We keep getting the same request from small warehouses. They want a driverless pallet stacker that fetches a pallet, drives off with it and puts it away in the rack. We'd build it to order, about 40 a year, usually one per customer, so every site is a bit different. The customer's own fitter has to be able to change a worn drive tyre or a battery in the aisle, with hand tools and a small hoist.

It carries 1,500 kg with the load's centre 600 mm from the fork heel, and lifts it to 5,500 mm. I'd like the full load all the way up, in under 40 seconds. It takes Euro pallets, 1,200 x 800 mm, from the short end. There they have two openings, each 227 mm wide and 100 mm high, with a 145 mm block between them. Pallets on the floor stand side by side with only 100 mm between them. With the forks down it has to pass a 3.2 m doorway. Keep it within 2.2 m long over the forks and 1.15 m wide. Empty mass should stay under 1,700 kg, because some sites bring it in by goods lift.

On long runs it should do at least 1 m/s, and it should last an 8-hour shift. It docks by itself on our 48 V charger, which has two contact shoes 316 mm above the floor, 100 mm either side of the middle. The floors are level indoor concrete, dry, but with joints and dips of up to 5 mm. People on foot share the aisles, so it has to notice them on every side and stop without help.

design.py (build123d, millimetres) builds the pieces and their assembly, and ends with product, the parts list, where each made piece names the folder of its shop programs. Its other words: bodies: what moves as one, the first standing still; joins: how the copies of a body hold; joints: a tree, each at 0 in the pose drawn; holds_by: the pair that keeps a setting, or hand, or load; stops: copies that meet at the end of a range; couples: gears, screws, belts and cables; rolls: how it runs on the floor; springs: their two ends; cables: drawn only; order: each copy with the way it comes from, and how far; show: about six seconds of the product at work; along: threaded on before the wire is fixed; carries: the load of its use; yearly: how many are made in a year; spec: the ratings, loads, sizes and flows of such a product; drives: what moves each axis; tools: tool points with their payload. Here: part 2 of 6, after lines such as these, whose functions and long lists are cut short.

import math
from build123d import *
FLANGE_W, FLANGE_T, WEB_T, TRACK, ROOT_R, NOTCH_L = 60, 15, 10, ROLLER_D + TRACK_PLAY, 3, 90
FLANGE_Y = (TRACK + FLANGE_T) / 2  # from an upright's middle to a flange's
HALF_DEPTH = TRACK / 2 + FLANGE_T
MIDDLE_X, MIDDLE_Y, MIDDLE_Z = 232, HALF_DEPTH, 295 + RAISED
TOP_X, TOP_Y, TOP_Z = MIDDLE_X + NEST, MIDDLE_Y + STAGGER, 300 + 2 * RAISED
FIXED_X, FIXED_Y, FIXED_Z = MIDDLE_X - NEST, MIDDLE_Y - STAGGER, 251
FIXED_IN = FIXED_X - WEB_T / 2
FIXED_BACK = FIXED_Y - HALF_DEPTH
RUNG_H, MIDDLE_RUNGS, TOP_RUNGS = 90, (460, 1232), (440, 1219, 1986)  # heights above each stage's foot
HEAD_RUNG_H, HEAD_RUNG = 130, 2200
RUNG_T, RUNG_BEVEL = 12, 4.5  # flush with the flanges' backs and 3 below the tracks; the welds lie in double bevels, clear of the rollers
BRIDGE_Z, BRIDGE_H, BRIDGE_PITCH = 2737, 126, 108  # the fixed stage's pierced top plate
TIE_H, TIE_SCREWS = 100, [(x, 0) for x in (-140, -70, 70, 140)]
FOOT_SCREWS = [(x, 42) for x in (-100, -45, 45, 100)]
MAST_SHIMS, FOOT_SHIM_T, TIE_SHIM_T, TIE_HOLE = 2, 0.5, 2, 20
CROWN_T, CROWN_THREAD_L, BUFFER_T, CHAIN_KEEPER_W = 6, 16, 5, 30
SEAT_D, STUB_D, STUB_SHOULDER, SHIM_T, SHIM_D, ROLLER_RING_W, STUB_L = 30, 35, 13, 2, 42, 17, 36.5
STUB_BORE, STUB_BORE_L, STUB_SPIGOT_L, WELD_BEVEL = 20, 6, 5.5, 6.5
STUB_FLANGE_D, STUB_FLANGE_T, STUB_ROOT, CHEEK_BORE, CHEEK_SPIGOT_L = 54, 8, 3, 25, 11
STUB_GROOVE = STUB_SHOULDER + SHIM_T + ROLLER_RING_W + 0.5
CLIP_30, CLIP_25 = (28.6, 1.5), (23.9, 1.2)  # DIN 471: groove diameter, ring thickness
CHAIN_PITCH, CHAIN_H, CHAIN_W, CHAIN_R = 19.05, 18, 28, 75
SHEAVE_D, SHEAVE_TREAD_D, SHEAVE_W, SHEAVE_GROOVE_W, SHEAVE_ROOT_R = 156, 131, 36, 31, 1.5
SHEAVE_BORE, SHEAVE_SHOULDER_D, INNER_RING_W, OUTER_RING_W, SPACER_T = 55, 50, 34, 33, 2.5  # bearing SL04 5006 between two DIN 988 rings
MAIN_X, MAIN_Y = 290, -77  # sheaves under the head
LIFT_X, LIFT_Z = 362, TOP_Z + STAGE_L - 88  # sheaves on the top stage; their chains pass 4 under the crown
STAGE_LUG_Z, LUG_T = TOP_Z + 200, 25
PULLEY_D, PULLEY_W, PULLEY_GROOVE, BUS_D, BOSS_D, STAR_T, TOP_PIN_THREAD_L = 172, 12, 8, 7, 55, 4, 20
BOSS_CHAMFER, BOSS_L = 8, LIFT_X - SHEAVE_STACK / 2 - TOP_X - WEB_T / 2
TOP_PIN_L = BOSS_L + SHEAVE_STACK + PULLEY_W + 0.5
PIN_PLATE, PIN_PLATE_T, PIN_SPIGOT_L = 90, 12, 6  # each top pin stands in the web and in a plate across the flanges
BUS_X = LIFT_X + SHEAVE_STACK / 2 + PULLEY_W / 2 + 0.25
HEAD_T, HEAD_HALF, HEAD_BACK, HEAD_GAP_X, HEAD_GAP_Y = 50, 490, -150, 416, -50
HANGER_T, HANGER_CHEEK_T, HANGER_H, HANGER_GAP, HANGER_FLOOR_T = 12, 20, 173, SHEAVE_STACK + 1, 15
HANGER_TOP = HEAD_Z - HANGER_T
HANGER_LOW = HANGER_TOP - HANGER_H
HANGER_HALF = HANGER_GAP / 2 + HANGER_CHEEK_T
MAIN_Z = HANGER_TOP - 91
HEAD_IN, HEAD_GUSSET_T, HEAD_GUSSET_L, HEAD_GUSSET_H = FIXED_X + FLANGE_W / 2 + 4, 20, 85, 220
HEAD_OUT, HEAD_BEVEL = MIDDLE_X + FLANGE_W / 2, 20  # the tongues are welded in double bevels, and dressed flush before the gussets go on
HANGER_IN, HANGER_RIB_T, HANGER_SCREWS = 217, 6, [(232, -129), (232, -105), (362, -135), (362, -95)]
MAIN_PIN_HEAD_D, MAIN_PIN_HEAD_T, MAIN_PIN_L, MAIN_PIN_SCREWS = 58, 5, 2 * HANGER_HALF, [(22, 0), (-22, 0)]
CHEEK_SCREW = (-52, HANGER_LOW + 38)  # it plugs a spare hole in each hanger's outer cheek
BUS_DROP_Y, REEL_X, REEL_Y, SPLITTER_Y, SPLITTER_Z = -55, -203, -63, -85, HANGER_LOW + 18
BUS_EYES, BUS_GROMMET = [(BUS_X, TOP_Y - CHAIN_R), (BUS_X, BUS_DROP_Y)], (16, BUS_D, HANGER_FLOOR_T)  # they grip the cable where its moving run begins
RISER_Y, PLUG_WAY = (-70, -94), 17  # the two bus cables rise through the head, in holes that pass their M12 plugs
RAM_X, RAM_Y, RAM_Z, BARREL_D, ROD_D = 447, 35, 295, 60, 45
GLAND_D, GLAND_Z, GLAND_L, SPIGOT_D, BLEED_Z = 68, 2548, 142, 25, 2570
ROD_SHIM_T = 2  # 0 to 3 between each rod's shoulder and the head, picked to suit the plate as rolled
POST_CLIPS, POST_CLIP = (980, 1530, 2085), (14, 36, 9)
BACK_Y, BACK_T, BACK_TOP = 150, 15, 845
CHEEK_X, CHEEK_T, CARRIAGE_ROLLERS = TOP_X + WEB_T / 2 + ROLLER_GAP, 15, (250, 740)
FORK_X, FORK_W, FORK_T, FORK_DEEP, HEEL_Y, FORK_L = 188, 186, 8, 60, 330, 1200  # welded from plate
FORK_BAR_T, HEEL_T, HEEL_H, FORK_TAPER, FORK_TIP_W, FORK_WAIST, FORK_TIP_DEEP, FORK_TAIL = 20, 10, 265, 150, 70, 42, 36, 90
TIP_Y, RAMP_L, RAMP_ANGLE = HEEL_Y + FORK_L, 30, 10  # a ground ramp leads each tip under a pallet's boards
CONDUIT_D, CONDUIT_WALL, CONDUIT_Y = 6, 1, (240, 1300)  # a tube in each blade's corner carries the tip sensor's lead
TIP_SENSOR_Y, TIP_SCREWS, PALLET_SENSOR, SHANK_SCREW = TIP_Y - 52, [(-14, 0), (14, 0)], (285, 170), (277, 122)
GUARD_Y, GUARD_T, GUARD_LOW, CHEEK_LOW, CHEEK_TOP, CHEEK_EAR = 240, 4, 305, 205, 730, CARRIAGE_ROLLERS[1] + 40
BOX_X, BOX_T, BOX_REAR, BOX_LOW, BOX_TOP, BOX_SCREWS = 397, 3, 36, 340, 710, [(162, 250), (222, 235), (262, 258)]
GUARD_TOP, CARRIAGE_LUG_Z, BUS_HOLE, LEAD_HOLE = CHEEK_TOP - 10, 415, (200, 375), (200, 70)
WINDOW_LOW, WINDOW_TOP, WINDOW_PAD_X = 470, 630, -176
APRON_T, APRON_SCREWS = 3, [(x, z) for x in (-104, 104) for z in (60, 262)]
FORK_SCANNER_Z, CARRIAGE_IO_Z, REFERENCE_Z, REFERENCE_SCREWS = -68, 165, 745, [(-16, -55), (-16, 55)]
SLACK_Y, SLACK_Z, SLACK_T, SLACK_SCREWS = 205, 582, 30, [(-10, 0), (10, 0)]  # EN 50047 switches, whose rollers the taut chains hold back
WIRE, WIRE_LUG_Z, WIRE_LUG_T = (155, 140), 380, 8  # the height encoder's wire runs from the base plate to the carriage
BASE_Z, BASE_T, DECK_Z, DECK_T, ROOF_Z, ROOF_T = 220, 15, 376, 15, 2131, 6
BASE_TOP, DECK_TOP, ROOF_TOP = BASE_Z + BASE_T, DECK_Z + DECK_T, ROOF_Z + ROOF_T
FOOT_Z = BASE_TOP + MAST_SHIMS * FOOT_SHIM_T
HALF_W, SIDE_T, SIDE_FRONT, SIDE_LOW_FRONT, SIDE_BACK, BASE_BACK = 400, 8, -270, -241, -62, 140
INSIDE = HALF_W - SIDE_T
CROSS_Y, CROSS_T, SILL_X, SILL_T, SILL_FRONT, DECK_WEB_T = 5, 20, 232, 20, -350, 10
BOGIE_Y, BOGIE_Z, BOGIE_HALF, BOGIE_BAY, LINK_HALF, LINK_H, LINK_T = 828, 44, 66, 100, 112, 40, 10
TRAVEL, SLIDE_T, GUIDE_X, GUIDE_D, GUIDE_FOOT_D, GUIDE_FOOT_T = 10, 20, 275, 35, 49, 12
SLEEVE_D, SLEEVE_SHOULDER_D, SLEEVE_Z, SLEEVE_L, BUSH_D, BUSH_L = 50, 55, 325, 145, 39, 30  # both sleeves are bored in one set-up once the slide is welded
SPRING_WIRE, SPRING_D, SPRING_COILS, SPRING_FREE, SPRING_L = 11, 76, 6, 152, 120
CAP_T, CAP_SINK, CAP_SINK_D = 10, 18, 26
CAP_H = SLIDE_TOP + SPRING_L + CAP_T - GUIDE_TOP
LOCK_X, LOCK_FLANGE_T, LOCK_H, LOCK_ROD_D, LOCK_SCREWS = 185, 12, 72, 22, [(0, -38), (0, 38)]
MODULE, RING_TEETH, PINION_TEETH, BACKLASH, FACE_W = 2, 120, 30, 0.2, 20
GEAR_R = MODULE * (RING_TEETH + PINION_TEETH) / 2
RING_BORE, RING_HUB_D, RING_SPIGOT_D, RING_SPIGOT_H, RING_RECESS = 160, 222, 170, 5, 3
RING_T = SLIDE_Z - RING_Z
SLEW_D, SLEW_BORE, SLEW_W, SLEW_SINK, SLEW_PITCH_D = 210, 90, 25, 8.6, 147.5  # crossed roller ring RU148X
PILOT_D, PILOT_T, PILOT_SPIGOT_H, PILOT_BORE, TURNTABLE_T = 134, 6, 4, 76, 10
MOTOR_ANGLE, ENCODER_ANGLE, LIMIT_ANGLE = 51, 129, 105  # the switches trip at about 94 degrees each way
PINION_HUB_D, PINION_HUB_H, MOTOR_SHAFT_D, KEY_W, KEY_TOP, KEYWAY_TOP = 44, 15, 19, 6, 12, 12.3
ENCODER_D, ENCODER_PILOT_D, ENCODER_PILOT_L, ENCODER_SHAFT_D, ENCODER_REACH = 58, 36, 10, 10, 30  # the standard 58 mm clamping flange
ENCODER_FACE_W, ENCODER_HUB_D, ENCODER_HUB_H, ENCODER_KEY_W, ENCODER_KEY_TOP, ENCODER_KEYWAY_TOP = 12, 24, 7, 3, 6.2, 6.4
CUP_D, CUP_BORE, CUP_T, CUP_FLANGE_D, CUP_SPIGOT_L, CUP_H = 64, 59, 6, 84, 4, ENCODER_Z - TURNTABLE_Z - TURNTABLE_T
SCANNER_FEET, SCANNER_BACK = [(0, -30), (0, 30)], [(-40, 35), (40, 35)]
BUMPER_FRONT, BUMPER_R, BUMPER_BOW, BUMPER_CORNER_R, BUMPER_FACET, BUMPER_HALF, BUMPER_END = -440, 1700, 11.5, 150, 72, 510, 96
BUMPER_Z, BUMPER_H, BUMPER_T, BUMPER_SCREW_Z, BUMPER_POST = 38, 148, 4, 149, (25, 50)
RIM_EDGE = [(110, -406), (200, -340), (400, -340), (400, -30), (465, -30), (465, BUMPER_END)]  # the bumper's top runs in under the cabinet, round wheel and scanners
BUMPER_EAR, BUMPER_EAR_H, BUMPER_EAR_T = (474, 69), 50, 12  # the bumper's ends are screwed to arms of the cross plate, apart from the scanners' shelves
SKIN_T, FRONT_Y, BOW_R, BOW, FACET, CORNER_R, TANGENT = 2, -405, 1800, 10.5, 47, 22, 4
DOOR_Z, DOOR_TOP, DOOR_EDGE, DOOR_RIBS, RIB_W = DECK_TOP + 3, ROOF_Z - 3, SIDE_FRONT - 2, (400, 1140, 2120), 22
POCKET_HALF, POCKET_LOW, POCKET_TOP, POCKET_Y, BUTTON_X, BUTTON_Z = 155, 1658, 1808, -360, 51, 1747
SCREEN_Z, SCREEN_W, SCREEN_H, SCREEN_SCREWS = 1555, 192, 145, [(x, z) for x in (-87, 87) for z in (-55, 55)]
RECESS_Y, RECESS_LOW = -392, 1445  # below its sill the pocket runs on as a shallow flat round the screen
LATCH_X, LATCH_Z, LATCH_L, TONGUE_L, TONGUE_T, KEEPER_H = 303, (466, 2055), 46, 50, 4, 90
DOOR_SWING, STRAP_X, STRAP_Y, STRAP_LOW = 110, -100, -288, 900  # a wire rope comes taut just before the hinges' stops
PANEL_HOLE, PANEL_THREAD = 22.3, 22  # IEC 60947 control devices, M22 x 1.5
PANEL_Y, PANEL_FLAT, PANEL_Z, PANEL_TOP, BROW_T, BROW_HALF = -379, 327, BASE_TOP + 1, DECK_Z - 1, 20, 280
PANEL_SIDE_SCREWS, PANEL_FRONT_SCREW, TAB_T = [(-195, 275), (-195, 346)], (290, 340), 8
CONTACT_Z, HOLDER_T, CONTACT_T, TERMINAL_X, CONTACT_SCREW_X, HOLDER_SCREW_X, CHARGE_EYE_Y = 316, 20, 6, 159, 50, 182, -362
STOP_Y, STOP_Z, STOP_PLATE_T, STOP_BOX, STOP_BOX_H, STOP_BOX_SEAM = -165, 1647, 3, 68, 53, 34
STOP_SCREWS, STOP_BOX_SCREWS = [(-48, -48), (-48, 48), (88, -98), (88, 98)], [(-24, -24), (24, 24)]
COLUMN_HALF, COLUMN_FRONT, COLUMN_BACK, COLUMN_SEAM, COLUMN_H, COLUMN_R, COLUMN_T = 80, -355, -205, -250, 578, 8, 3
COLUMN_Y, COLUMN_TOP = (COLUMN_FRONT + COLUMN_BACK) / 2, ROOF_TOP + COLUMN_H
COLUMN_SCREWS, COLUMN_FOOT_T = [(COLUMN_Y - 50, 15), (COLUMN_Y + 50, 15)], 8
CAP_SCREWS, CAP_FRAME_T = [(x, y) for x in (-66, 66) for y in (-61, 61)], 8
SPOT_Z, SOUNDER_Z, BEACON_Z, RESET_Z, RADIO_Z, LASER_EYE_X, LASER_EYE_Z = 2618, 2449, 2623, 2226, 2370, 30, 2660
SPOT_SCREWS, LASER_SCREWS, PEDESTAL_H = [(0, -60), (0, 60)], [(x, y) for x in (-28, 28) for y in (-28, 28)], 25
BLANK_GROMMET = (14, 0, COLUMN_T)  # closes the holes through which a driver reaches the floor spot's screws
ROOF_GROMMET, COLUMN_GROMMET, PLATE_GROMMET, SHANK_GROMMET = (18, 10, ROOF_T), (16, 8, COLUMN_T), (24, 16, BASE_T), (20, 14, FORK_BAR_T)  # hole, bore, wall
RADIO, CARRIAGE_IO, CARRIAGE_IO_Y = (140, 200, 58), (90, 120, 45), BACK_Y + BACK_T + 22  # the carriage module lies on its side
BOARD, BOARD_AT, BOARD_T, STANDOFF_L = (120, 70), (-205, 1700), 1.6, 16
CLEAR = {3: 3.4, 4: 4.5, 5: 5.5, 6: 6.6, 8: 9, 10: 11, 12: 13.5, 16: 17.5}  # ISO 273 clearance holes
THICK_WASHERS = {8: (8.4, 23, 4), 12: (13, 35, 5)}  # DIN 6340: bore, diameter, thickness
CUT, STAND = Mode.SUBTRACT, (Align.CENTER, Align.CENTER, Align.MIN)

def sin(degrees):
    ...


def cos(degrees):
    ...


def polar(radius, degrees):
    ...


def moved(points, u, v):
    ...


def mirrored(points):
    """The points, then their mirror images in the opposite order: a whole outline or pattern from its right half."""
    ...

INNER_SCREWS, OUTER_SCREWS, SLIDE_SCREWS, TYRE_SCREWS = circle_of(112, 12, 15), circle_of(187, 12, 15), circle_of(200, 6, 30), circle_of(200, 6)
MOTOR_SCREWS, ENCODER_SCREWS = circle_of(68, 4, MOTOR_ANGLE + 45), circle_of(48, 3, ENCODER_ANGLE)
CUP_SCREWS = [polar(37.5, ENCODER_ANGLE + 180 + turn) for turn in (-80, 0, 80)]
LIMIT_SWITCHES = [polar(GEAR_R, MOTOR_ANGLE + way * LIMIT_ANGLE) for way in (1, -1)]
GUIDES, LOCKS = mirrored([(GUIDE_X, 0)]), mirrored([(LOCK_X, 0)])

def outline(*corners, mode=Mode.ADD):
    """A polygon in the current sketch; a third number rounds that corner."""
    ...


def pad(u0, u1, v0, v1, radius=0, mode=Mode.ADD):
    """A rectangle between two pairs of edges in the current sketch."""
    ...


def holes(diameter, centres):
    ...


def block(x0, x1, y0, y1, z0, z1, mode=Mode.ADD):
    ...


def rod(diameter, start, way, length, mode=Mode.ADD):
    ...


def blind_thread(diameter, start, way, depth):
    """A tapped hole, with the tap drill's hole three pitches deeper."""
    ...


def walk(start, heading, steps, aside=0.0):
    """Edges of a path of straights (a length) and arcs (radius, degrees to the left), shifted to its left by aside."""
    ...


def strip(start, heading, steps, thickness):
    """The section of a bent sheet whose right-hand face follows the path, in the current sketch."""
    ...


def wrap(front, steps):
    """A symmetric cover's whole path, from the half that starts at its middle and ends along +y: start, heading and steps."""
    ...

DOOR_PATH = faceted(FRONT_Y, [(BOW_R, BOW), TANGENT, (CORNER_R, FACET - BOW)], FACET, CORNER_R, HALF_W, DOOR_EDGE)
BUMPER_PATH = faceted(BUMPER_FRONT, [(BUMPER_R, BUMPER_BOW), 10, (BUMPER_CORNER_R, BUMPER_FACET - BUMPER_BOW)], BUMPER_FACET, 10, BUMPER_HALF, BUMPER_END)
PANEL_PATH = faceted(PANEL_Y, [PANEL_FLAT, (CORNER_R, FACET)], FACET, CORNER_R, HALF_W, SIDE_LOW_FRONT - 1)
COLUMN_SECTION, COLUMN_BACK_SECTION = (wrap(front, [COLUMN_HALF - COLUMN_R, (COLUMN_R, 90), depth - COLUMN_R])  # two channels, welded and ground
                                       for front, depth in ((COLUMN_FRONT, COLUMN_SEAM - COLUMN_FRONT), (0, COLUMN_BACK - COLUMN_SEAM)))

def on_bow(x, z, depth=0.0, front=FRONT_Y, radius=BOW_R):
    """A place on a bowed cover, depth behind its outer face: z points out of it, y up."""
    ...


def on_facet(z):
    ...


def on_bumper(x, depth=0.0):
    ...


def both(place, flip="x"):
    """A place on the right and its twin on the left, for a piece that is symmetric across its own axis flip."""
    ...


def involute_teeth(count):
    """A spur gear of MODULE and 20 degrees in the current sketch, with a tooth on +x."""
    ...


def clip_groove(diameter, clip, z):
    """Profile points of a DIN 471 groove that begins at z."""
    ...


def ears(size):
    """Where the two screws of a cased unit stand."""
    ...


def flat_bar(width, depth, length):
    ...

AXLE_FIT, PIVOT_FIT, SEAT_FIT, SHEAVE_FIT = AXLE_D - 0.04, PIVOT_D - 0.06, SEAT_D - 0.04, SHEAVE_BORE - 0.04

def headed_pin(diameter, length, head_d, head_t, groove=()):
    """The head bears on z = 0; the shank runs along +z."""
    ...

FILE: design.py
def make_slide_plate():
    """The origin is the steering axis. Its outline passes between the battery pillars."""
    with BuildPart() as plate:
        with BuildSketch():
            outline(*mirrored([(100, -136, 12), (140, -62, 30), (GUIDE_X + 45, -48, 40), (GUIDE_X + 45, 48, 40), (160, 72, 30), (80, 118, 20)]))
            holes(RING_SPIGOT_D + 0.4, [(0, 0)])
            holes(CLEAR[8], SLIDE_SCREWS)
            holes(SLEEVE_D + 0.3, GUIDES)
            holes(LOCK_ROD_D + 4, LOCKS)
            holes(10, mirrored(moved(LOCK_SCREWS, LOCK_X, 0)))
            holes(12, LIMIT_SWITCHES)
        extrude(amount=SLIDE_T)
    return plate.part


def make_drive_spring():
    return sleeve(SPRING_D - 2 * SPRING_WIRE, SPRING_D, 0, SPRING_L)


def make_spring_cap():
    """Its screw takes hold before the spring is met, and draws it down; its foot is the slide's upper stop."""
    boss, bore = SLEEVE_D / 2, CLEAR[16] / 2
    with BuildPart() as cap:
        with BuildSketch(Plane.XZ):
            outline((bore, 0), (boss - 1, 0), (boss, 1), (boss, CAP_H - CAP_T), (SPRING_D / 2, CAP_H - CAP_T), (SPRING_D / 2, CAP_H),
                    (CAP_SINK_D / 2, CAP_H), (CAP_SINK_D / 2, CAP_H - CAP_SINK), (bore, CAP_H - CAP_SINK))
        revolve(axis=Axis.Z)
    return cap.part


# ================================================================ steering
RING_RECESS_D, PILOT_FIT = SLEW_D + 0.06, SLEW_BORE - 0.06


def make_ring_gear():
    with BuildPart() as gear:
        with BuildSketch():
            involute_teeth(RING_TEETH)
        extrude(amount=FACE_W)
        Cylinder(RING_HUB_D / 2, RING_T, align=STAND)
        Cylinder(RING_SPIGOT_D / 2, RING_T + RING_SPIGOT_H, align=STAND)
        chamfer(gear.edges().group_by(Axis.Z)[-1], 1)
        Hole(RING_BORE / 2)
        rod(RING_RECESS_D, (0, 0, 0), (0, 0, 1), RING_RECESS, CUT)  # centres the slewing ring
        for x, y in OUTER_SCREWS:
            blind_thread(8, (x, y, RING_RECESS), (0, 0, 1), 17)
        for x, y in SLIDE_SCREWS:
            blind_thread(8, (x, y, RING_T), (0, 0, -1), 18)
    return gear.part


def pinion(bore, face_w, hub_d, hub_h, key_w, keyway_top, screw_d):
    """Teeth from z = 0 up, the hub below; its set screw bears on a DIN 6885 key."""
    with BuildPart() as gear:
        with BuildSketch():
            involute_teeth(PINION_TEETH)
        extrude(amount=face_w)
        rod(hub_d, (0, 0, 0), (0, 0, -1), hub_h)
        Hole(bore / 2)
        block(0, keyway_top, -key_w / 2, key_w / 2, -hub_h, face_w, CUT)
        rod(screw_d, (0, 0, -hub_h / 2), (1, 0, 0), hub_d, CUT)
    return gear.part


def make_steering_pinion():
    return pinion(MOTOR_SHAFT_D, FACE_W, PINION_HUB_D, PINION_HUB_H, KEY_W, KEYWAY_TOP, 6)


def make_encoder_pinion():
    return pinion(ENCODER_SHAFT_D, ENCODER_FACE_W, ENCODER_HUB_D, ENCODER_HUB_H, ENCODER_KEY_W, ENCODER_KEYWAY_TOP, 3)


CUP_PILOT_BORE = ENCODER_PILOT_D + 0.05


def make_encoder_cup():
    """z = 0 is the turntable's top. Its spigot locates it there, and its bore the encoder's pilot."""
    spigot, flange, top = CUP_D / 2, CUP_FLANGE_D / 2, CUP_H + CUP_T
    with BuildPart() as cup:
        with BuildSketch(Plane.XZ):
            outline((CUP_BORE / 2, -CUP_SPIGOT_L), (spigot - 0.5, -CUP_SPIGOT_L), (spigot, 0.5 - CUP_SPIGOT_L), (spigot, 0), (flange, 0), (flange, CUP_T),
                    (spigot + 1, CUP_T), (spigot + 1, top), (CUP_PILOT_BORE / 2, top), (CUP_PILOT_BORE / 2, CUP_H + 0.5), (CUP_PILOT_BORE / 2 + 0.5, CUP_H), (CUP_BORE / 2, CUP_H))
        revolve(axis=Axis.Z)
        with Locations(*ENCODER_SCREWS, *CUP_SCREWS):
            Hole(CLEAR[4] / 2)
    return cup.part


def make_pilot_ring():
    """It centres the turntable on the slewing ring, and keeps it clear of the outer ring."""
    spigot, top = PILOT_FIT / 2, PILOT_T + PILOT_SPIGOT_H
    half = [(PILOT_BORE / 2, top), (spigot - 0.5, top), (spigot, top - 0.5), (spigot, PILOT_T), (PILOT_D / 2, PILOT_T)]
    with BuildPart() as ring:
        with BuildSketch(Plane.XZ):
            outline(*half, *((r, PILOT_T - z) for r, z in reversed(half)))
        revolve(axis=Axis.Z)
        with Locations(*INNER_SCREWS):
            Hole(CLEAR[8] / 2)
    return ring.part


def make_turntable():
    motor, encoder = polar(GEAR_R, MOTOR_ANGLE), polar(GEAR_R, ENCODER_ANGLE)
    with BuildPart() as table:
        with BuildSketch():
            outline(*mirrored([(62, -72, 55), (motor[0] + 62, motor[1] + 45, 44)]))
            holes(SLEW_BORE + 0.15, [(0, 0)])
            holes(CLEAR[8], INNER_SCREWS)
            holes(50.2, [motor])
            holes(CLEAR[6], moved(MOTOR_SCREWS, *motor))
            holes(CUP_D + 0.2, [encoder])
            holes(4, moved(CUP_SCREWS, *encoder))
        extrude(amount=TURNTABLE_T / 2, both=True)
    return table.part


# ================================================================ mast
FOOT_END = [(90, CROSS_Y), (135, FIXED_BACK), (FIXED_X + WEB_T / 2, FIXED_BACK), (FIXED_X + WEB_T / 2, FIXED_Y + HALF_DEPTH)]


def make_mast_foot():
    with BuildPart() as foot:
        with BuildSketch():
            outline(*mirrored(FOOT_END))
            holes(CLEAR[12], FOOT_SCREWS)
        extrude(amount=(FIXED_Z - FOOT_Z) / 2, both=True)
    return foot.part


def make_foot_shim():
    """It lies under one end of the foot, on two of its screws."""
    with BuildPart() as shim:
        with BuildSketch():
            outline((20, CROSS_Y), *FOOT_END, (20, FIXED_Y + HALF_DEPTH))
            holes(CLEAR[12], FOOT_SCREWS[2:])
        extrude(amount=FOOT_SHIM_T / 2, both=True)
    return shim.part


TIE_PITCH = TIE_SCREWS[3][0] - TIE_SCREWS[2][0]


def make_tie_shim():
    """It drops over two slack screws."""
    half = CLEAR[12] / 2
    with BuildPart() as shim:
        with BuildSketch(Plane.XZ):
            RectangleRounded(TIE_PITCH + 50, TIE_H, 4)
            for x in (-TIE_PITCH / 2, TIE_PITCH / 2):
                pad(x - half, x + half, -TIE_H, half, 5, CUT)
        extrude(amount=TIE_SHIM_T / 2, both=True)
    return shim.part


def make_mast_tie():
    with BuildPart() as tie:
        with BuildSketch(Plane.XZ):
            RectangleRounded(2 * FIXED_X + 40, TIE_H, 8)
            holes(TIE_HOLE, TIE_SCREWS)
        extrude(amount=FLANGE_T / 2, both=True)
    return tie.part


def make_mast_bridge():
    with BuildPart() as bridge:
        with BuildSketch(Plane.XZ):
            Rectangle(2 * FIXED_IN, BRIDGE_H)
            with GridLocations(BRIDGE_PITCH, 0, 3, 1):
                SlotOverall(94, 80, rotation=90, mode=CUT)
        extrude(amount=FLANGE_T / 2, both=True)
    return bridge.part


def make_bridge_cap():
    return flat_bar(10, 45, 2 * FIXED_IN)


def rung(length, height):
    with BuildPart() as bar:
        Box(length, height, RUNG_T)
        chamfer(bar.edges().filter_by(Axis.Y), RUNG_BEVEL)
    return bar.part


def make_middle_rung():
    return rung(2 * MIDDLE_X - FLANGE_W, RUNG_H)


def make_head_rung():
    return rung(2 * MIDDLE_X - FLANGE_W, HEAD_RUNG_H)


def make_top_rung():
    return rung(2 * TOP_X - FLANGE_W, RUNG_H)


STUB_FIT, CHEEK_FIT, PIN_FIT = STUB_BORE - 0.1, CHEEK_BORE - 0.05, SEAT_D - 0.1


def stub(spigot_d, spigot_l, *root):
    """A roller's seat above z = 0 and a spigot below; root is the profile between them."""
    seat, spigot = SEAT_FIT / 2, spigot_d / 2
    with BuildPart() as pin:
        with BuildSketch(Plane.XZ):
            outline((0, -spigot_l), (spigot - 0.5, -spigot_l), (spigot, 0.5 - spigot_l), (spigot, 0), *root,
                    (STUB_D / 2, STUB_SHOULDER), (seat, STUB_SHOULDER), *clip_groove(SEAT_FIT, CLIP_30, STUB_GROOVE), (seat, STUB_L - 0.5), (seat - 0.5, STUB_L), (0, STUB_L))
        revolve(axis=Axis.Z)
    return pin.part


def make_roller_stub():
    return stub(STUB_FIT, STUB_SPIGOT_L, (STUB_D / 2 - WELD_BEVEL, 0), (STUB_D / 2, WELD_BEVEL))


def make_carriage_stub():
    flange = STUB_FLANGE_D / 2
    return stub(CHEEK_FIT, CHEEK_SPIGOT_L, (flange, 0), (flange, STUB_FLANGE_T), (STUB_D / 2 + STUB_ROOT, STUB_FLANGE_T), (STUB_D / 2, STUB_FLANGE_T + STUB_ROOT))

def head_blank():
    """The head plate before its tongues are bevelled."""
    with BuildPart() as head:
        with BuildSketch():  # the tongues are welded to the uprights; the top stage and the carriage pass between the arms
            outline(*mirrored([(HEAD_HALF, HEAD_BACK, 90), (HEAD_HALF, RAM_Y + 36, 30), (HEAD_GAP_X, RAM_Y + 36, 15), (HEAD_GAP_X, -22, 10),
                               (HEAD_OUT, -22, 8), (HEAD_OUT, 0), (HEAD_IN, 0), (HEAD_IN, HEAD_GAP_Y, 4)]))
            holes(SPIGOT_D, mirrored([(RAM_X, RAM_Y)]))
            holes(PLUG_WAY, [*((REEL_X, y) for y in RISER_Y), *mirrored([(BUS_X, BUS_DROP_Y)])])
        extrude(amount=HEAD_T / 2, both=True)
        for x, y in mirrored(HANGER_SCREWS):
            blind_thread(12, (x, y, -HEAD_T / 2), (0, 0, 1), 24)
    return head.part


def make_head_plate():
    with BuildPart() as head:
        add(head_blank())
        with BuildSketch(Plane.YZ):
            for side in (1, -1):
                outline((0, side * (HEAD_T / 2 - HEAD_BEVEL)), (0, side * HEAD_T / 2), (-HEAD_BEVEL, side * HEAD_T / 2))
        extrude(amount=HEAD_OUT + HEAD_BEVEL, both=True, mode=CUT)
    return head.part


def make_head_gusset():
    """It leads the head's 3.7 kN m into the upright."""
    with BuildPart() as gusset:
        with BuildSketch(Plane.YZ):
            outline((0, 0), (-HEAD_GUSSET_L, 0), (-HEAD_GUSSET_L, -5), (-58, -14, 30), (-10, -HEAD_GUSSET_H), (0, -HEAD_GUSSET_H))  # its toe runs out softly
        extrude(amount=HEAD_GUSSET_T / 2, both=True)
    return gusset.part


def make_hanger_plate():
    notch_x, notch_y = HEAD_IN + HEAD_GUSSET_T + 7, -HEAD_GUSSET_L - 4  # room for the gusset and its weld
    with BuildPart() as plate:
        with BuildSketch():
            outline((HANGER_IN, HEAD_BACK, 4), (377, HEAD_BACK, 8), (377, -25, 8), (notch_x, -25, 4), (notch_x, notch_y, 4), (HANGER_IN, notch_y, 4))
            holes(CLEAR[12], HANGER_SCREWS)
        extrude(amount=HANGER_T / 2, both=True)
    return plate.part


def make_hanger_cheek():
    with BuildPart() as cheek:
        with BuildSketch(Plane.YZ):  # z = 0 is the sheave's axis
            outline((HEAD_BACK + 4, HANGER_TOP - MAIN_Z), (HEAD_BACK + 4, HANGER_LOW - MAIN_Z), (-21, HANGER_LOW - MAIN_Z), (-29, HANGER_TOP - MAIN_Z))
            holes(SEAT_D + 0.4, [(MAIN_Y, 0)])
            holes(6, [(MAIN_Y + y, z) for z, y in MAIN_PIN_SCREWS])
            holes(6, moved([(SPLITTER_Y, SPLITTER_Z), CHEEK_SCREW], 0, -MAIN_Z))
        extrude(amount=HANGER_CHEEK_T / 2, both=True)
    return cheek.part


def make_hanger_floor():
    inner, outer = MAIN_X - HANGER_HALF, MAIN_X + HANGER_HALF
    with BuildPart() as floor:
        with BuildSketch():  # its arm anchors the carriage's chain
            outline((inner, HEAD_BACK), (outer + 6, HEAD_BACK), (outer + 6, -76, 10), (408, -76, 12), (408, 27, 12), (outer + 5, 27, 10), (outer - 11, -18), (inner, -18))
            pad(MAIN_X - HANGER_GAP / 2, MAIN_X + HANGER_GAP / 2, HEAD_BACK - 10, -135, 6, CUT)  # the main chain's way
            holes(CLEAR[16], [(LIFT_X, TOP_Y - CHAIN_R)])
            holes(BUS_GROMMET[0], BUS_EYES)
        extrude(amount=HANGER_FLOOR_T / 2, both=True)
    return floor.part


def make_hanger_gusset():
    with BuildPart() as gusset:
        with BuildSketch(Plane.XZ):
            outline((0, 0), (55, 0), (55, 8), (8, 62), (0, 62))
        extrude(amount=4, both=True)
    return gusset.part


def make_hanger_rib():
    """It braces the inner cheek; the origin is the corner under the hanger's plate."""
    width = MAIN_X - HANGER_HALF - HANGER_IN - 2
    with BuildPart() as rib:
        with BuildSketch(Plane.XZ):
            outline((0, 0), (-width, 0), (-width, -6), (-4, 10 - HANGER_H), (0, 10 - HANGER_H))
        extrude(amount=HANGER_RIB_T / 2, both=True)
    return rib.part


def make_chain_sheave():
    bore, rim, tread, half, groove = SHEAVE_FIT / 2, SHEAVE_D / 2, SHEAVE_TREAD_D / 2, SHEAVE_W / 2, SHEAVE_GROOVE_W / 2
    with BuildPart() as sheave:
        with BuildSketch(Plane.XZ):
            outline((bore, -OUTER_RING_W / 2), (SHEAVE_SHOULDER_D / 2, -OUTER_RING_W / 2), (SHEAVE_SHOULDER_D / 2, -half), (rim, -half), (rim, -groove),
                    (tread, -groove, SHEAVE_ROOT_R), (tread, groove, SHEAVE_ROOT_R), (rim, groove), (rim, half), (bore + 1, half), (bore, half - 1))
        revolve(axis=Axis.Z)
    return sheave.part


def make_sheave_pin():
    with BuildPart() as pin:
        add(headed_pin(SEAT_FIT, MAIN_PIN_L, MAIN_PIN_HEAD_D, MAIN_PIN_HEAD_T))
        with Locations(*MAIN_PIN_SCREWS):
            Hole(CLEAR[6] / 2)
    return pin.part


def make_top_pin():
    """Its spigot is plug-welded in the web, and ground flush."""
    seat, spigot = SEAT_FIT / 2, PIN_FIT / 2
    with BuildPart() as pin:
        with BuildSketch(Plane.XZ):
            outline((0, -PIN_SPIGOT_L), (spigot - 1, -PIN_SPIGOT_L), (spigot, 1 - PIN_SPIGOT_L), (spigot, 0), (BOSS_D / 2, 0), (BOSS_D / 2, BOSS_L - BOSS_CHAMFER),
                    (BOSS_D / 2 - BOSS_CHAMFER, BOSS_L), (seat, BOSS_L), (seat, TOP_PIN_L - 1), (seat - 1, TOP_PIN_L), (0, TOP_PIN_L))
        revolve(axis=Axis.Z)
        blind_thread(10, (0, 0, TOP_PIN_L), (0, 0, -1), TOP_PIN_THREAD_L)
    return pin.part


def make_pin_plate():
    with BuildPart() as plate:
        with BuildSketch():
            RectangleRounded(PIN_PLATE, PIN_PLATE, 4)
            holes(BOSS_D + 0.2, [(0, 0)])
        extrude(amount=PIN_PLATE_T)
    return plate.part


PULLEY_BORE, PULLEY_FLOOR_D = SEAT_D + 0.2, 2 * CHAIN_R - BUS_D - 1


def make_cable_pulley():
    with BuildPart() as pulley:
        Cylinder(PULLEY_D / 2, PULLEY_W)
        with BuildSketch(Plane.XZ):
            pad(PULLEY_FLOOR_D / 2, PULLEY_D, -PULLEY_GROOVE / 2, PULLEY_GROOVE / 2)
        revolve(axis=Axis.Z, mode=CUT)
        Hole(PULLEY_BORE / 2)
        chamfer(pulley.edges().filter_by(GeomType.CIRCLE).sort_by(SortBy.RADIUS)[:2], 0.5)
    return pulley.part


def make_star_washer():
    with BuildPart() as star:
        with BuildSketch():
            outline(*((*polar(25, 30 * k), 6) if k % 2 == 0 else (*polar(44, 30 * k), 4) for k in range(12)))
            holes(CLEAR[10], [(0, 0)])
        extrude(amount=STAR_T)
    return star.part


def make_stage_lug():
    with BuildPart() as lug:
        with BuildSketch():
            outline(*mirrored([(22, TOP_Y - HALF_DEPTH), (22, MAIN_Y + CHAIN_R - 22, 15)]))
            holes(CLEAR[16], [(0, MAIN_Y + CHAIN_R)])
        extrude(amount=LUG_T / 2, both=True)
    return lug.part


CROWN_SCREWS = mirrored([(TOP_X, TOP_Y - FLANGE_Y), (TOP_X, TOP_Y + FLANGE_Y)])


def make_crown():
    edge, rear, front = TOP_X + FLANGE_W / 2, TOP_Y - HALF_DEPTH, TOP_Y + HALF_DEPTH
    with BuildPart() as crown:
        with BuildSketch():
            tongue, near, far = LIFT_X + SHEAVE_W / 2, TOP_Y - CHAIN_KEEPER_W / 2, TOP_Y + CHAIN_KEEPER_W / 2  # a tongue keeps each chain in its sheave
            outline(*mirrored([(edge, rear - 2, 4), (edge, near, 8), (tongue, near, 6), (tongue, far, 6), (edge, far, 8), (edge, front + 16, 4)]))
            holes(CLEAR[6], CROWN_SCREWS)
        extrude(amount=CROWN_T / 2, both=True)
    return crown.part


# ================================================================ carriage and forks
def make_carriage_plate():
    with BuildPart() as plate:
        with BuildSketch(Plane.XZ):
            outline(*mirrored([(60, 35, 10), (60, -FORK_T), (CHEEK_X, -FORK_T), (CHEEK_X, BACK_TOP - 50), (CHEEK_X - 50, BACK_TOP)]))
            pad(-70, 70, WINDOW_LOW, WINDOW_TOP, 10, CUT)
            for way in (1, -1):
                pad(*sorted((way * 125, way * 220)), WINDOW_LOW, WINDOW_TOP, 10, CUT)
                pad(*sorted((way * 135, way * 235)), 40, 305, 10, CUT)
            holes(12, mirrored([(x, z) for x in (85, 240) for z in (560, 620)]))  # for attachments
            holes(6, APRON_SCREWS)
            holes(5, [(x, CARRIAGE_IO_Z) for _, x in ears(CARRIAGE_IO)] + moved(REFERENCE_SCREWS, 0, REFERENCE_Z))
            holes(16, [(30, REFERENCE_Z)])
        extrude(amount=BACK_T / 2, both=True)
    return plate.part


def make_carriage_cheek():
    with BuildPart() as cheek:
        with BuildSketch(Plane.YZ):
            outline((40, CHEEK_LOW, 20), (282, CHEEK_LOW, 30), (282, 330, 20), (GUARD_Y + 6, 380, 20), (GUARD_Y + 6, CHEEK_TOP, 15),
                    (BACK_Y + 25, CHEEK_TOP, 15), (BACK_Y - 15, CHEEK_EAR, 20), (40, CHEEK_EAR, 20))
            holes(CHEEK_BORE, [(TOP_Y, z) for z in CARRIAGE_ROLLERS])
            holes(4, moved(SLACK_SCREWS, SLACK_Y, SLACK_Z))
            holes(8, BOX_SCREWS)
            holes(PLATE_GROMMET[0], [BUS_HOLE])
        extrude(amount=CHEEK_T / 2, both=True)
    return cheek.part


def make_carriage_lug():
    with BuildPart() as lug:
        with BuildSketch():
            outline((CHEEK_X + CHEEK_T, -28), (LIFT_X + 19, -28, 15), (LIFT_X + 19, 28, 15), (CHEEK_X + CHEEK_T, 28))
            holes(CLEAR[16], [(LIFT_X, 0)])
        extrude(amount=LUG_T / 2, both=True)
    return lug.part


def make_wire_lug():
    """The origin is the wire, whose nipple lies on top."""
    with BuildPart() as lug:
        with BuildSketch():
            outline(*mirrored([(12, -6, 4), (12, BACK_Y - WIRE[1])]))
            holes(3.5, [(0, 0)])
        extrude(amount=WIRE_LUG_T)
    return lug.part


def make_load_guard():
    with BuildPart() as guard:
        with BuildSketch(Plane.XZ):
            shank = FORK_X + FORK_W / 2  # it leaves the cheeks where the shanks bend most
            outline(*mirrored([(shank, GUARD_LOW), (shank, GUARD_TOP - 180, 40), (CHEEK_X, GUARD_TOP - 180), (CHEEK_X, GUARD_TOP)]))
        extrude(amount=GUARD_T / 2, both=True)
    return guard.part


def make_fork_bar():
    """Shank and blade are one piece; the shank rises between the plate and the load guard, which box it in."""
    root, heel, guard, end = BACK_Y + BACK_T, HEEL_Y - HEEL_T, GUARD_Y - GUARD_T, TIP_Y - FORK_TAPER
    with BuildPart() as bar:
        with BuildSketch(Plane.YZ):
            outline((root, -FORK_DEEP, 20), (HEEL_Y + 90, -FORK_DEEP), (HEEL_Y + 330, -FORK_WAIST), (end, -FORK_TIP_DEEP), (end, -FORK_T), (heel, -FORK_T), (heel, HEEL_H - 40),
                    (guard, GUARD_LOW - 12, 25), (guard, GUARD_TOP), (root, GUARD_TOP))
            holes(SHANK_GROMMET[0], [LEAD_HOLE, BUS_HOLE])
            holes(5, [*moved([(y, z) for z, y in TIP_SCREWS], *PALLET_SENSOR), SHANK_SCREW])
        extrude(amount=FORK_BAR_T / 2, both=True)
    return bar.part


RAMP_DROP = RAMP_L * sin(RAMP_ANGLE) / cos(RAMP_ANGLE)


def make_fork_top():
    with BuildPart() as top:
        with BuildSketch():
            between, heel = FORK_W / 2 - FORK_BAR_T, HEEL_Y - HEEL_T  # its tail is welded in between the shanks
            outline(*mirrored([(between, heel - FORK_TAIL), (between, heel), (FORK_W / 2, heel), (FORK_W / 2, TIP_Y - FORK_TAPER, 60), (FORK_TIP_W / 2, TIP_Y, 20)]))
            holes(50, [(0, BOGIE_Y + way * BOGIE_HALF) for way in (-1, 1)])
            holes(5, moved(TIP_SCREWS, 0, TIP_SENSOR_Y))
        extrude(amount=FORK_T / 2, both=True)
        with BuildSketch(Plane.YZ):
            outline((TIP_Y - RAMP_L, FORK_T / 2), (TIP_Y, FORK_T / 2 - RAMP_DROP), (TIP_Y, FORK_T / 2))
        extrude(amount=FORK_W / 2, both=True, mode=CUT)
    return top.part


def make_fork_conduit():
    return sleeve(CONDUIT_D - 2 * CONDUIT_WALL, CONDUIT_D, 0, CONDUIT_Y[1] - CONDUIT_Y[0])


def make_fork_heel():
    with BuildPart() as heel:
        with BuildSketch(Plane.XZ):
            outline(*mirrored([(FORK_W / 2, 0), (FORK_W / 2, HEEL_H - 35, 10)]))
        extrude(amount=HEEL_T / 2, both=True)
    return heel.part


NOSE_ANGLE = math.degrees(math.atan((FORK_W - FORK_TIP_W) / 2 / FORK_TAPER))


def make_fork_nose():
    with BuildPart() as nose:
        with BuildSketch(Plane.YZ):
            outline((0, 0), (0, FORK_T - FORK_TIP_DEEP), (135, -12, 8), (135, 0))
        extrude(amount=4, both=True)
    return nose.part


BOX_SEAT, BOX_R = CHEEK_X + CHEEK_T + BOX_T, 4
BOX_SLOPE = (BOX_X - BOX_SEAT - (2 * BOX_R + BOX_T) * (1 - cos(45))) / sin(45)
BOX_SECTION = (BOX_SEAT, CHEEK_LOW + 8), 90, [68, (BOX_R, -45), BOX_SLOPE, (BOX_R + BOX_T, 45), BOX_TOP - BOX_LOW]


def make_side_box():
    """Right-hand box; y = 0 is its rear edge."""
    with BuildPart() as box:
        with BuildSketch(Plane.XZ):
            strip(*BOX_SECTION, BOX_T)
        extrude(amount=242, dir=(0, 1, 0))
        with BuildSketch(Plane.YZ):
            outline((205, BOX_TOP + 20), (205, 505), (242, 462), (250, 462), (250, BOX_TOP + 20))
            with Locations(*moved(BOX_SCREWS, -BOX_REAR, 0)):
                Circle(CLEAR[8] / 2)
        extrude(amount=BOX_X + 1, mode=CUT)
    return box.part


def make_left_side_box():
    with BuildPart() as box:
        add(make_side_box())
        mirror(about=Plane.YZ, mode=Mode.REPLACE)
    return box.part


def make_apron():
    with BuildPart() as apron:
        with BuildSketch(Plane.XZ):
            outline(*mirrored([(90, FORK_SCANNER_Z), (120, FORK_SCANNER_Z + 30), (120, 305, 8)]))
            holes(CLEAR[6], APRON_SCREWS)
            holes(CLEAR[5], moved(SCANNER_BACK, 0, FORK_SCANNER_Z))
        extrude(amount=APRON_T / 2, both=True)
    return apron.part


# ================================================================ covers
def make_bumper():
    with BuildPart() as bumper:
        with BuildSketch(Plane.XY.offset(BUMPER_Z)):
            strip(*wrap(BUMPER_FRONT, BUMPER_PATH), BUMPER_T)
        extrude(amount=BUMPER_H)
        for seat in (on_bumper(SILL_X, -1), on_bumper(-SILL_X, -1)):
            rod(CLEAR[8], seat.origin, -seat.z_dir, BUMPER_T + 2, CUT)
    return bumper.part


def make_bumper_rim():
    outside = walk(*wrap(BUMPER_FRONT, BUMPER_PATH))
    with BuildPart() as rim:
        with BuildSketch():
            add(Face(Wire([*outside, Edge.make_line(outside[-1] @ 1, outside[0] @ 0)])))
            outline(*mirrored([*((*corner, 8) for corner in RIM_EDGE[:-1]), RIM_EDGE[-1]]), mode=CUT)
        extrude(amount=BUMPER_T / 2, both=True)
    return rim.part


def make_bumper_ear():
    skin, half = BUMPER_HALF - BUMPER_T - BUMPER_EAR[0], BUMPER_EAR_H / 2
    with BuildPart() as ear:
        with BuildSketch(Plane.XZ):
            outline((-22, -half, 10), (skin, -half), (skin, half), (-22, half, 10))
            holes(12, [(0, 0)])
        extrude(amount=BUMPER_EAR_T / 2, both=True)
    return ear.part


def make_lower_panel():
    with BuildPart() as panel:
        with BuildSketch(Plane.XY.offset(PANEL_Z)):
            strip(*wrap(PANEL_Y, PANEL_PATH), SKIN_T)
        extrude(amount=PANEL_TOP - PANEL_Z)
        with BuildSketch(Plane.XZ):
            pad(-TERMINAL_X - 12, TERMINAL_X + 12, CONTACT_Z - 13, CONTACT_Z + 13, 6)  # the live screws stand free in this window
            pad(-BROW_HALF, BROW_HALF, PANEL_Z - 10, PANEL_Z + 8, 2)
            with Locations(*mirrored([(HOLDER_SCREW_X, CONTACT_Z)])):
                Circle(CLEAR[5] / 2)
            with Locations(*mirrored([PANEL_FRONT_SCREW])):
                Circle(CLEAR[6] / 2)
        extrude(amount=1 - PANEL_Y, mode=CUT)
    return panel.part


def make_panel_brow():
    with BuildPart() as brow:
        with BuildSketch():
            with Locations((0, FRONT_Y + BOW_R)):
                Circle(BOW_R)
            pad(-BROW_HALF, BROW_HALF, FRONT_Y - 1, PANEL_Y, mode=Mode.INTERSECT)
        extrude(amount=BROW_T / 2, both=True)
    return brow.part


def make_panel_tab():
    crease = walk((0, PANEL_Y), 0, PANEL_PATH, SKIN_T)[2] @ 0
    front = crease.Y + (INSIDE - crease.X) * sin(FACET) / cos(FACET)  # where it meets the panel's facet
    with BuildPart() as tab:
        with BuildSketch(Plane.YZ):
            outline((front, 258), (-178, 258, 10), (-178, 362, 10), (front, 362))
            holes(6, PANEL_SIDE_SCREWS)
        extrude(amount=TAB_T / 2, both=True)
    return tab.part


def make_panel_lug():
    with BuildPart() as lug:
        with BuildSketch(Plane.XZ):
            outline(*mirrored([(15, -15, 8), (15, DECK_Z - PANEL_FRONT_SCREW[1])]))
            holes(6, [(0, 0)])
        extrude(amount=4, both=True)
    return lug.part


def make_contact_holder():
    with BuildPart() as holder:
        with BuildSketch(Plane.XZ):
            RectangleRounded(2 * HOLDER_SCREW_X + 20, 38, 6)
            holes(CLEAR[6], mirrored([(TERMINAL_X, 0)]))
            holes(CLEAR[5], mirrored([(CONTACT_SCREW_X, 0)]))
            holes(5, mirrored([(HOLDER_SCREW_X, 0)]))
            holes(12, [(0, 0)])
        extrude(amount=HOLDER_T / 2, both=True)
    return holder.part


def make_charging_contact():
    with BuildPart() as contact:
        with BuildSketch(Plane.XZ):
            pad(CONTACT_SCREW_X - 18, TERMINAL_X + 15, -12, 12, 4)
            holes(6, [(TERMINAL_X, 0)])
            holes(5, [(CONTACT_SCREW_X, 0)])
        extrude(amount=CONTACT_T / 2, both=True)
    return contact.part


STRIP_EYE_Z = DOOR_TOP - 160  # the corner lights' leads pass the skin here


def make_door_skin():
    with BuildPart() as door:
        with BuildSketch(Plane.XY.offset(DOOR_Z)):
            strip(*wrap(FRONT_Y, DOOR_PATH), SKIN_T)
        extrude(amount=DOOR_TOP - DOOR_Z)
        with BuildSketch(Plane.XZ):
            pad(-POCKET_HALF, POCKET_HALF, RECESS_LOW, POCKET_TOP, 2)
        extrude(amount=1 - FRONT_Y, mode=CUT)
        seats = [(PANEL_HOLE, on_bow(LATCH_X, z)) for z in LATCH_Z]
        for diameter, seat in seats + [(10, Plane(place)) for place in both(on_facet(STRIP_EYE_Z), "x")]:
            rod(diameter, seat.origin + seat.z_dir, -seat.z_dir, SKIN_T + 2, CUT)
    return door.part


STRAP_EYE = tuple(on_bow(STRAP_X, 0, SKIN_T + RIB_W / 2).origin)[:2]


def make_door_rib():
    with BuildPart() as rib:
        with BuildSketch():
            start = on_bow(-BOW_R * sin(BOW), 0, SKIN_T).origin
            strip((start.X, start.Y), -BOW, [(BOW_R - SKIN_T, 2 * BOW)], RIB_W)
            holes(6, [STRAP_EYE])
        extrude(amount=1.5, both=True)
    return rib.part


def skin_inside(x):
    return FRONT_Y + BOW_R - math.sqrt((BOW_R - SKIN_T) ** 2 - x ** 2)


POCKET_KNEE, HALF_FOLD = POCKET_LOW + POCKET_Y - RECESS_Y, sin(22.5) / cos(22.5)  # where the 45 degree sill meets the back
POCKET_SECTION = (FRONT_Y, POCKET_TOP), 0, [
    POCKET_Y - FRONT_Y - SKIN_T, (SKIN_T, -90), POCKET_TOP - POCKET_KNEE - SKIN_T * (1 + HALF_FOLD), (SKIN_T, -45),
    (POCKET_Y - RECESS_Y) / sin(45) - 3 * SKIN_T * HALF_FOLD, (2 * SKIN_T, 45), POCKET_LOW - RECESS_LOW - 2 * SKIN_T * HALF_FOLD]


def make_pocket():
    with BuildPart() as pocket:
        with BuildSketch(Plane.YZ):
            strip(*POCKET_SECTION, SKIN_T)
        extrude(amount=POCKET_HALF, both=True)
        with BuildSketch(Plane.XY.offset(POCKET_TOP)):  # its lip follows the door's bow
            with BuildLine():
                lip = ThreePointArc(*((x, skin_inside(x) + 0.03) for x in (-POCKET_HALF - 1, 0, POCKET_HALF + 1)))
                Polyline(lip @ 1, lip @ 1 - (0, 25), lip @ 0 - (0, 25), lip @ 0)
            make_face()
        extrude(amount=SKIN_T + 1, both=True, mode=CUT)
        for x in (-BUTTON_X, BUTTON_X):
            rod(PANEL_HOLE, (x, POCKET_Y, BUTTON_Z), (0, 1, 0), SKIN_T, CUT)
        with BuildSketch(Plane.XZ.offset(-RECESS_Y)):
            with Locations((0, SCREEN_Z)):
                RectangleRounded(SCREEN_W - 34, SCREEN_H - 20, 2)
            with Locations(*moved(SCREEN_SCREWS, 0, SCREEN_Z)):
                Circle(CLEAR[4] / 2)
        extrude(amount=-SKIN_T, mode=CUT)
    return pocket.part


def make_pocket_side():
    front, flat, back = skin_inside(POCKET_HALF + SKIN_T), RECESS_Y + 10, POCKET_Y + SKIN_T
    with BuildPart() as side:
        with BuildSketch(Plane.YZ):
            outline((front, RECESS_LOW), (flat, RECESS_LOW), (flat, POCKET_LOW), (back, POCKET_KNEE - 2), (back, POCKET_TOP + SKIN_T), (front, POCKET_TOP + SKIN_T))
        extrude(amount=SKIN_T / 2, both=True)
    return side.part


def make_pocket_floor():
    with BuildPart() as floor:
        with BuildSketch():
            with Locations((0, FRONT_Y + BOW_R)):
                Circle(BOW_R - SKIN_T - 0.03)
            pad(-POCKET_HALF - SKIN_T, POCKET_HALF + SKIN_T, FRONT_Y, RECESS_Y + 10, mode=Mode.INTERSECT)
        extrude(amount=SKIN_T)
    return floor.part


def make_latch_keeper():
    with BuildPart() as keeper:
        with BuildSketch():
            Rectangle(22, KEEPER_H)
        extrude(amount=6)
    return keeper.part


def make_stop_plate():
    with BuildPart() as plate:
        with BuildSketch(Plane.YZ):
            outline((-60, -55, 8), (SIDE_BACK - STOP_Y, -122, 8), (SIDE_BACK - STOP_Y, 122, 8), (-60, 55, 8))
            holes(CLEAR[6], STOP_SCREWS)
            holes(CLEAR[4], STOP_BOX_SCREWS)
            holes(20, [(0, 0)])
        extrude(amount=STOP_PLATE_T / 2, both=True)
    return plate.part


def make_column():
    """z = 0 is the roof."""
    with BuildPart() as column:
        with BuildSketch():
            strip(*COLUMN_SECTION, COLUMN_T)
        extrude(amount=COLUMN_H)
        front = [(PANEL_HOLE, SOUNDER_Z), (16, SPOT_Z), *((CLEAR[5], SPOT_Z + z) for _, z in SPOT_SCREWS)]
        for diameter, z in front:
            rod(diameter, (0, COLUMN_FRONT, z - ROOF_TOP), (0, 1, 0), COLUMN_T, CUT)
        for diameter, (y, z) in [(PANEL_HOLE, (COLUMN_Y, BEACON_Z - ROOF_TOP)), (CLEAR[6], COLUMN_SCREWS[0])]:
            rod(diameter, (-COLUMN_HALF, y, z), (1, 0, 0), 2 * COLUMN_HALF, CUT)
        rod(PANEL_HOLE, (0, COLUMN_Y, RESET_Z - ROOF_TOP), (1, 0, 0), COLUMN_HALF, CUT)
    return column.part


def make_column_back():
    """y = 0 is its outer face, z = 0 the roof."""
    with BuildPart() as back:
        with BuildSketch():
            strip(*COLUMN_BACK_SECTION, COLUMN_T)
        extrude(amount=COLUMN_H)
        with BuildSketch(Plane.XZ):
            pad(-50, 50, RADIO_Z - ROOF_TOP - 80, RADIO_Z - ROOF_TOP + 80, 10)  # hand hole, closed by the radio
            with Locations(*moved(ears(RADIO), 0, RADIO_Z - ROOF_TOP)):
                Circle(3 / 2)
            with Locations((-LASER_EYE_X, LASER_EYE_Z - ROOF_TOP)):
                Circle(COLUMN_GROMMET[0] / 2)
            with Locations(*moved(SPOT_SCREWS, 0, SPOT_Z - ROOF_TOP)):
                Circle(BLANK_GROMMET[0] / 2)
        extrude(amount=-COLUMN_T, mode=CUT)
        rod(CLEAR[6], (-COLUMN_HALF, COLUMN_BACK - COLUMN_SCREWS[1][0], COLUMN_SCREWS[1][1]), (1, 0, 0), 2 * COLUMN_HALF, CUT)
    return back.part


def make_column_cap():
    with BuildPart() as cap:
        with BuildSketch():
            RectangleRounded(2 * COLUMN_HALF + 4, COLUMN_BACK - COLUMN_FRONT + 4, 4)
            holes(CLEAR[5], LASER_SCREWS)
            holes(CLEAR[5], CAP_SCREWS)
        extrude(amount=COLUMN_T)
    return cap.part


def make_cap_frame():
    """Welded into the column's top; a hand reaches the beacons' nuts through it."""
    width, depth = 2 * (COLUMN_HALF - COLUMN_T), COLUMN_BACK - COLUMN_FRONT - 2 * COLUMN_T
    with BuildPart() as frame:
        with BuildSketch():
            RectangleRounded(width, depth, COLUMN_R)
            RectangleRounded(width - 24, depth - 24, 35, mode=CUT)
            holes(5, CAP_SCREWS)
        extrude(amount=CAP_FRAME_T)
    return frame.part


def make_laser_pedestal():
    with BuildPart() as pedestal:
        with BuildSketch():
            RectangleRounded(76, 76, 10)
            holes(CLEAR[5], LASER_SCREWS)
        extrude(amount=PEDESTAL_H)
    return pedestal.part

def make_column_foot():
    with BuildPart() as foot:
        with BuildSketch(Plane.YZ):
            outline((COLUMN_FRONT + 10, 0), (COLUMN_BACK - 10, 0), (COLUMN_BACK - 10, 34, 8), (COLUMN_FRONT + 10, 34, 8))
            holes(6, COLUMN_SCREWS)
        extrude(amount=COLUMN_FOOT_T / 2, both=True)
    return foot.part


# ================================================================ bought parts
SOCKET_HEADS = {3: (5.5, 2.5), 4: (7, 3), 5: (8.5, 4), 6: (10, 5), 8: (13, 6), 10: (16, 8), 12: (18, 10), 16: (24, 14)}  # ISO 4762: head, key
BUTTON_HEADS = {3: (5.7, 2), 5: (9.5, 3), 6: (10.5, 4), 8: (14, 5), 10: (17.5, 6)}  # ISO 7380
NUTS = {6: (10, 5.2), 16: (24, 14.8)}  # ISO 4032: across flats, height
WASHER_T = 1.6  # ISO 7089 M6


def make_cap_screw(d, length):
    head, key = SOCKET_HEADS[d]
    with BuildPart() as screw:
        with BuildSketch(Plane.XZ):
            outline((0, -length), (d / 2 - 0.5, -length), (d / 2, 0.5 - length), (d / 2, 0), (head / 2, 0), (head / 2, 0.9 * d), (head / 2 - 0.1 * d, d), (0, d))
        revolve(axis=Axis.Z)
        with BuildSketch(Plane.XY.offset(d)):
            RegularPolygon(key / 2, 6, major_radius=False)
        extrude(amount=-0.55 * d, mode=CUT)
    return screw.part


def make_button_screw(d, length):
    head, key = BUTTON_HEADS[d]
    with BuildPart() as screw:
        with BuildSketch(Plane.XZ):
            outline((0, -length), (d / 2 - 0.5, -length), (d / 2, 0.5 - length), (d / 2, 0), (head / 2, 0), (head / 2, 0.1 * d), (0.4 * head, 0.35 * d), (0.62 * key, 0.55 * d), (0, 0.55 * d))
        revolve(axis=Axis.Z)
        with BuildSketch(Plane.XY.offset(0.55 * d)):
            RegularPolygon(key / 2, 6, major_radius=False)
        extrude(amount=-0.35 * d, mode=CUT)
    return screw.part


def make_set_screw(d, length):
    with BuildPart() as screw:
        rod(d, (0, 0, 0), (0, 0, -1), length)
        chamfer(screw.edges().group_by(Axis.Z)[0], 0.6)
        with BuildSketch():
            RegularPolygon(d / 4, 6, major_radius=False)
        extrude(amount=-d / 2, mode=CUT)
    return screw.part


def make_nut(d):
    with BuildPart() as nut:
        with BuildSketch():
            RegularPolygon(NUTS[d][0] / 2, 6, major_radius=False)
            holes(d, [(0, 0)])
        extrude(amount=NUTS[d][1])
    return nut.part


def sleeve(bore, diameter, z0, z1):
    with BuildPart() as ring:
        with BuildSketch(Plane.XY.offset(z0)):
            Circle(diameter / 2)
            holes(bore, [(0, 0)])
        extrude(amount=z1 - z0)
    return ring.part


def make_ring_nut():
    return sleeve(PANEL_THREAD, 29, 0, 6)


def make_standoff():
    return sleeve(3, 4.2, 0, STANDOFF_L)


SPACER_STUD, SPACER_THREAD_L = 8, 10


def make_spacer(d, length):
    """Hexagon spacer with a stud below z = 0 and a thread in its top."""
    with BuildPart() as spacer:
        with BuildSketch():
            RegularPolygon(SOCKET_HEADS[d][1], 6, major_radius=False)
        extrude(amount=length)
        rod(d, (0, 0, 0), (0, 0, -1), SPACER_STUD)
        rod(d, (0, 0, length), (0, 0, -1), SPACER_THREAD_L, CUT)
    return spacer.part


def make_post_clip():
    with BuildPart() as clip:
        with BuildSketch():
            RectangleRounded(*POST_CLIP[:2], 3)
            holes(CLEAR[3], [(0, 0)])
        extrude(amount=POST_CLIP[2])
        for y in (-11, 11):
            rod(5, (-POST_CLIP[0], y, 2), (1, 0, 0), 2 * POST_CLIP[0], CUT)
    return clip.part


def make_grommet(hole, bore, wall):
    """z = 0 is the middle of the wall."""
    half = [(bore / 2, wall / 2 + 2), (hole / 2 + 1.5, wall / 2 + 2, 1), (hole / 2 + 1.5, wall / 2), (hole / 2, wall / 2)]
    with BuildPart() as grommet:
        with BuildSketch(Plane.XZ):
            outline(*half, *((p[0], -p[1], *p[2:]) for p in reversed(half)))
        revolve(axis=Axis.Z)
    return grommet.part


def make_washer():
    return sleeve(6.4, 12, 0, WASHER_T)


def make_thick_washer(d):
    bore, diameter, thickness = THICK_WASHERS[d]
    return sleeve(bore, diameter, 0, thickness)


RING_TERMINAL_BARE_HOLE = 6.4  # hole in the palm
RING_TERMINAL_BARE_B = 12  # palm width
RING_TERMINAL_BARE_T = 2.0  # palm thickness
RING_TERMINAL_BARE_L = 30  # length overall
RING_TERMINAL_BARE_TUBE = 7.5  # tube diameter
RING_TERMINAL_BARE_INNER = 5.5  # tube bore
RING_TERMINAL_BARE_BARREL = 11  # tube length for the crimp


def make_ring_terminal_bare_lug():
    end = RING_TERMINAL_BARE_L - RING_TERMINAL_BARE_B / 2
    with BuildPart() as lug:
        with BuildSketch():
            Circle(RING_TERMINAL_BARE_B / 2)
            with Locations((RING_TERMINAL_BARE_B / 4, 0)):
                Rectangle(RING_TERMINAL_BARE_B / 2 + 0.2, RING_TERMINAL_BARE_B)
            Circle(RING_TERMINAL_BARE_HOLE / 2, mode=Mode.SUBTRACT)
        extrude(amount=RING_TERMINAL_BARE_T)
        with BuildSketch(Plane.YZ.offset(RING_TERMINAL_BARE_B / 2)):  # the flat palm opens into the tube
            with Locations((0, RING_TERMINAL_BARE_T / 2)):
                RectangleRounded(RING_TERMINAL_BARE_B, RING_TERMINAL_BARE_T, 0.2 * RING_TERMINAL_BARE_T)
        with BuildSketch(Plane.YZ.offset(end - RING_TERMINAL_BARE_BARREL)):
            with Locations((0, RING_TERMINAL_BARE_TUBE / 2)):
                RectangleRounded(RING_TERMINAL_BARE_TUBE, RING_TERMINAL_BARE_TUBE, RING_TERMINAL_BARE_TUBE / 2 - 0.02)  # as good as round
        loft()
        with BuildSketch(Plane.YZ.offset(end - RING_TERMINAL_BARE_BARREL)):
            with Locations((0, RING_TERMINAL_BARE_TUBE / 2)):
                Circle(RING_TERMINAL_BARE_TUBE / 2)
        extrude(amount=RING_TERMINAL_BARE_BARREL)
        with BuildSketch(Plane.YZ.offset(end)):
            with Locations((0, RING_TERMINAL_BARE_TUBE / 2)):
                Circle(RING_TERMINAL_BARE_INNER / 2)
        extrude(amount=-RING_TERMINAL_BARE_BARREL, mode=Mode.SUBTRACT)
        with Locations((end - RING_TERMINAL_BARE_BARREL + 1.3, 0, RING_TERMINAL_BARE_TUBE)):
            Cylinder(0.8, RING_TERMINAL_BARE_TUBE, mode=Mode.SUBTRACT)  # to see that the wire is home
    return lug.part


LUG_REACH, LUG_Y = RING_TERMINAL_BARE_L - RING_TERMINAL_BARE_B / 2, PANEL_Y + WASHER_T + NUTS[6][1]


def make_shim(thickness):
    return sleeve(SEAT_D, SHIM_D, 0, thickness)


def make_rod_shim():
    return sleeve(SPIGOT_D, SPIGOT_D + 10, 0, ROD_SHIM_T)


def make_circlip(clip):
    inner = clip[0] / 2
    with BuildPart() as ring:
        with BuildSketch():
            with Locations((0, 0.6)):
                Circle(inner + 2.7)
            pad(-6, 6, -inner - 4.4, -inner / 2)
            Circle(inner, mode=CUT)
            pad(-2, 2, -inner - 6, 0, mode=CUT)
            holes(2, mirrored([(4, -inner - 2)]))
        extrude(amount=clip[1])
    return ring.part
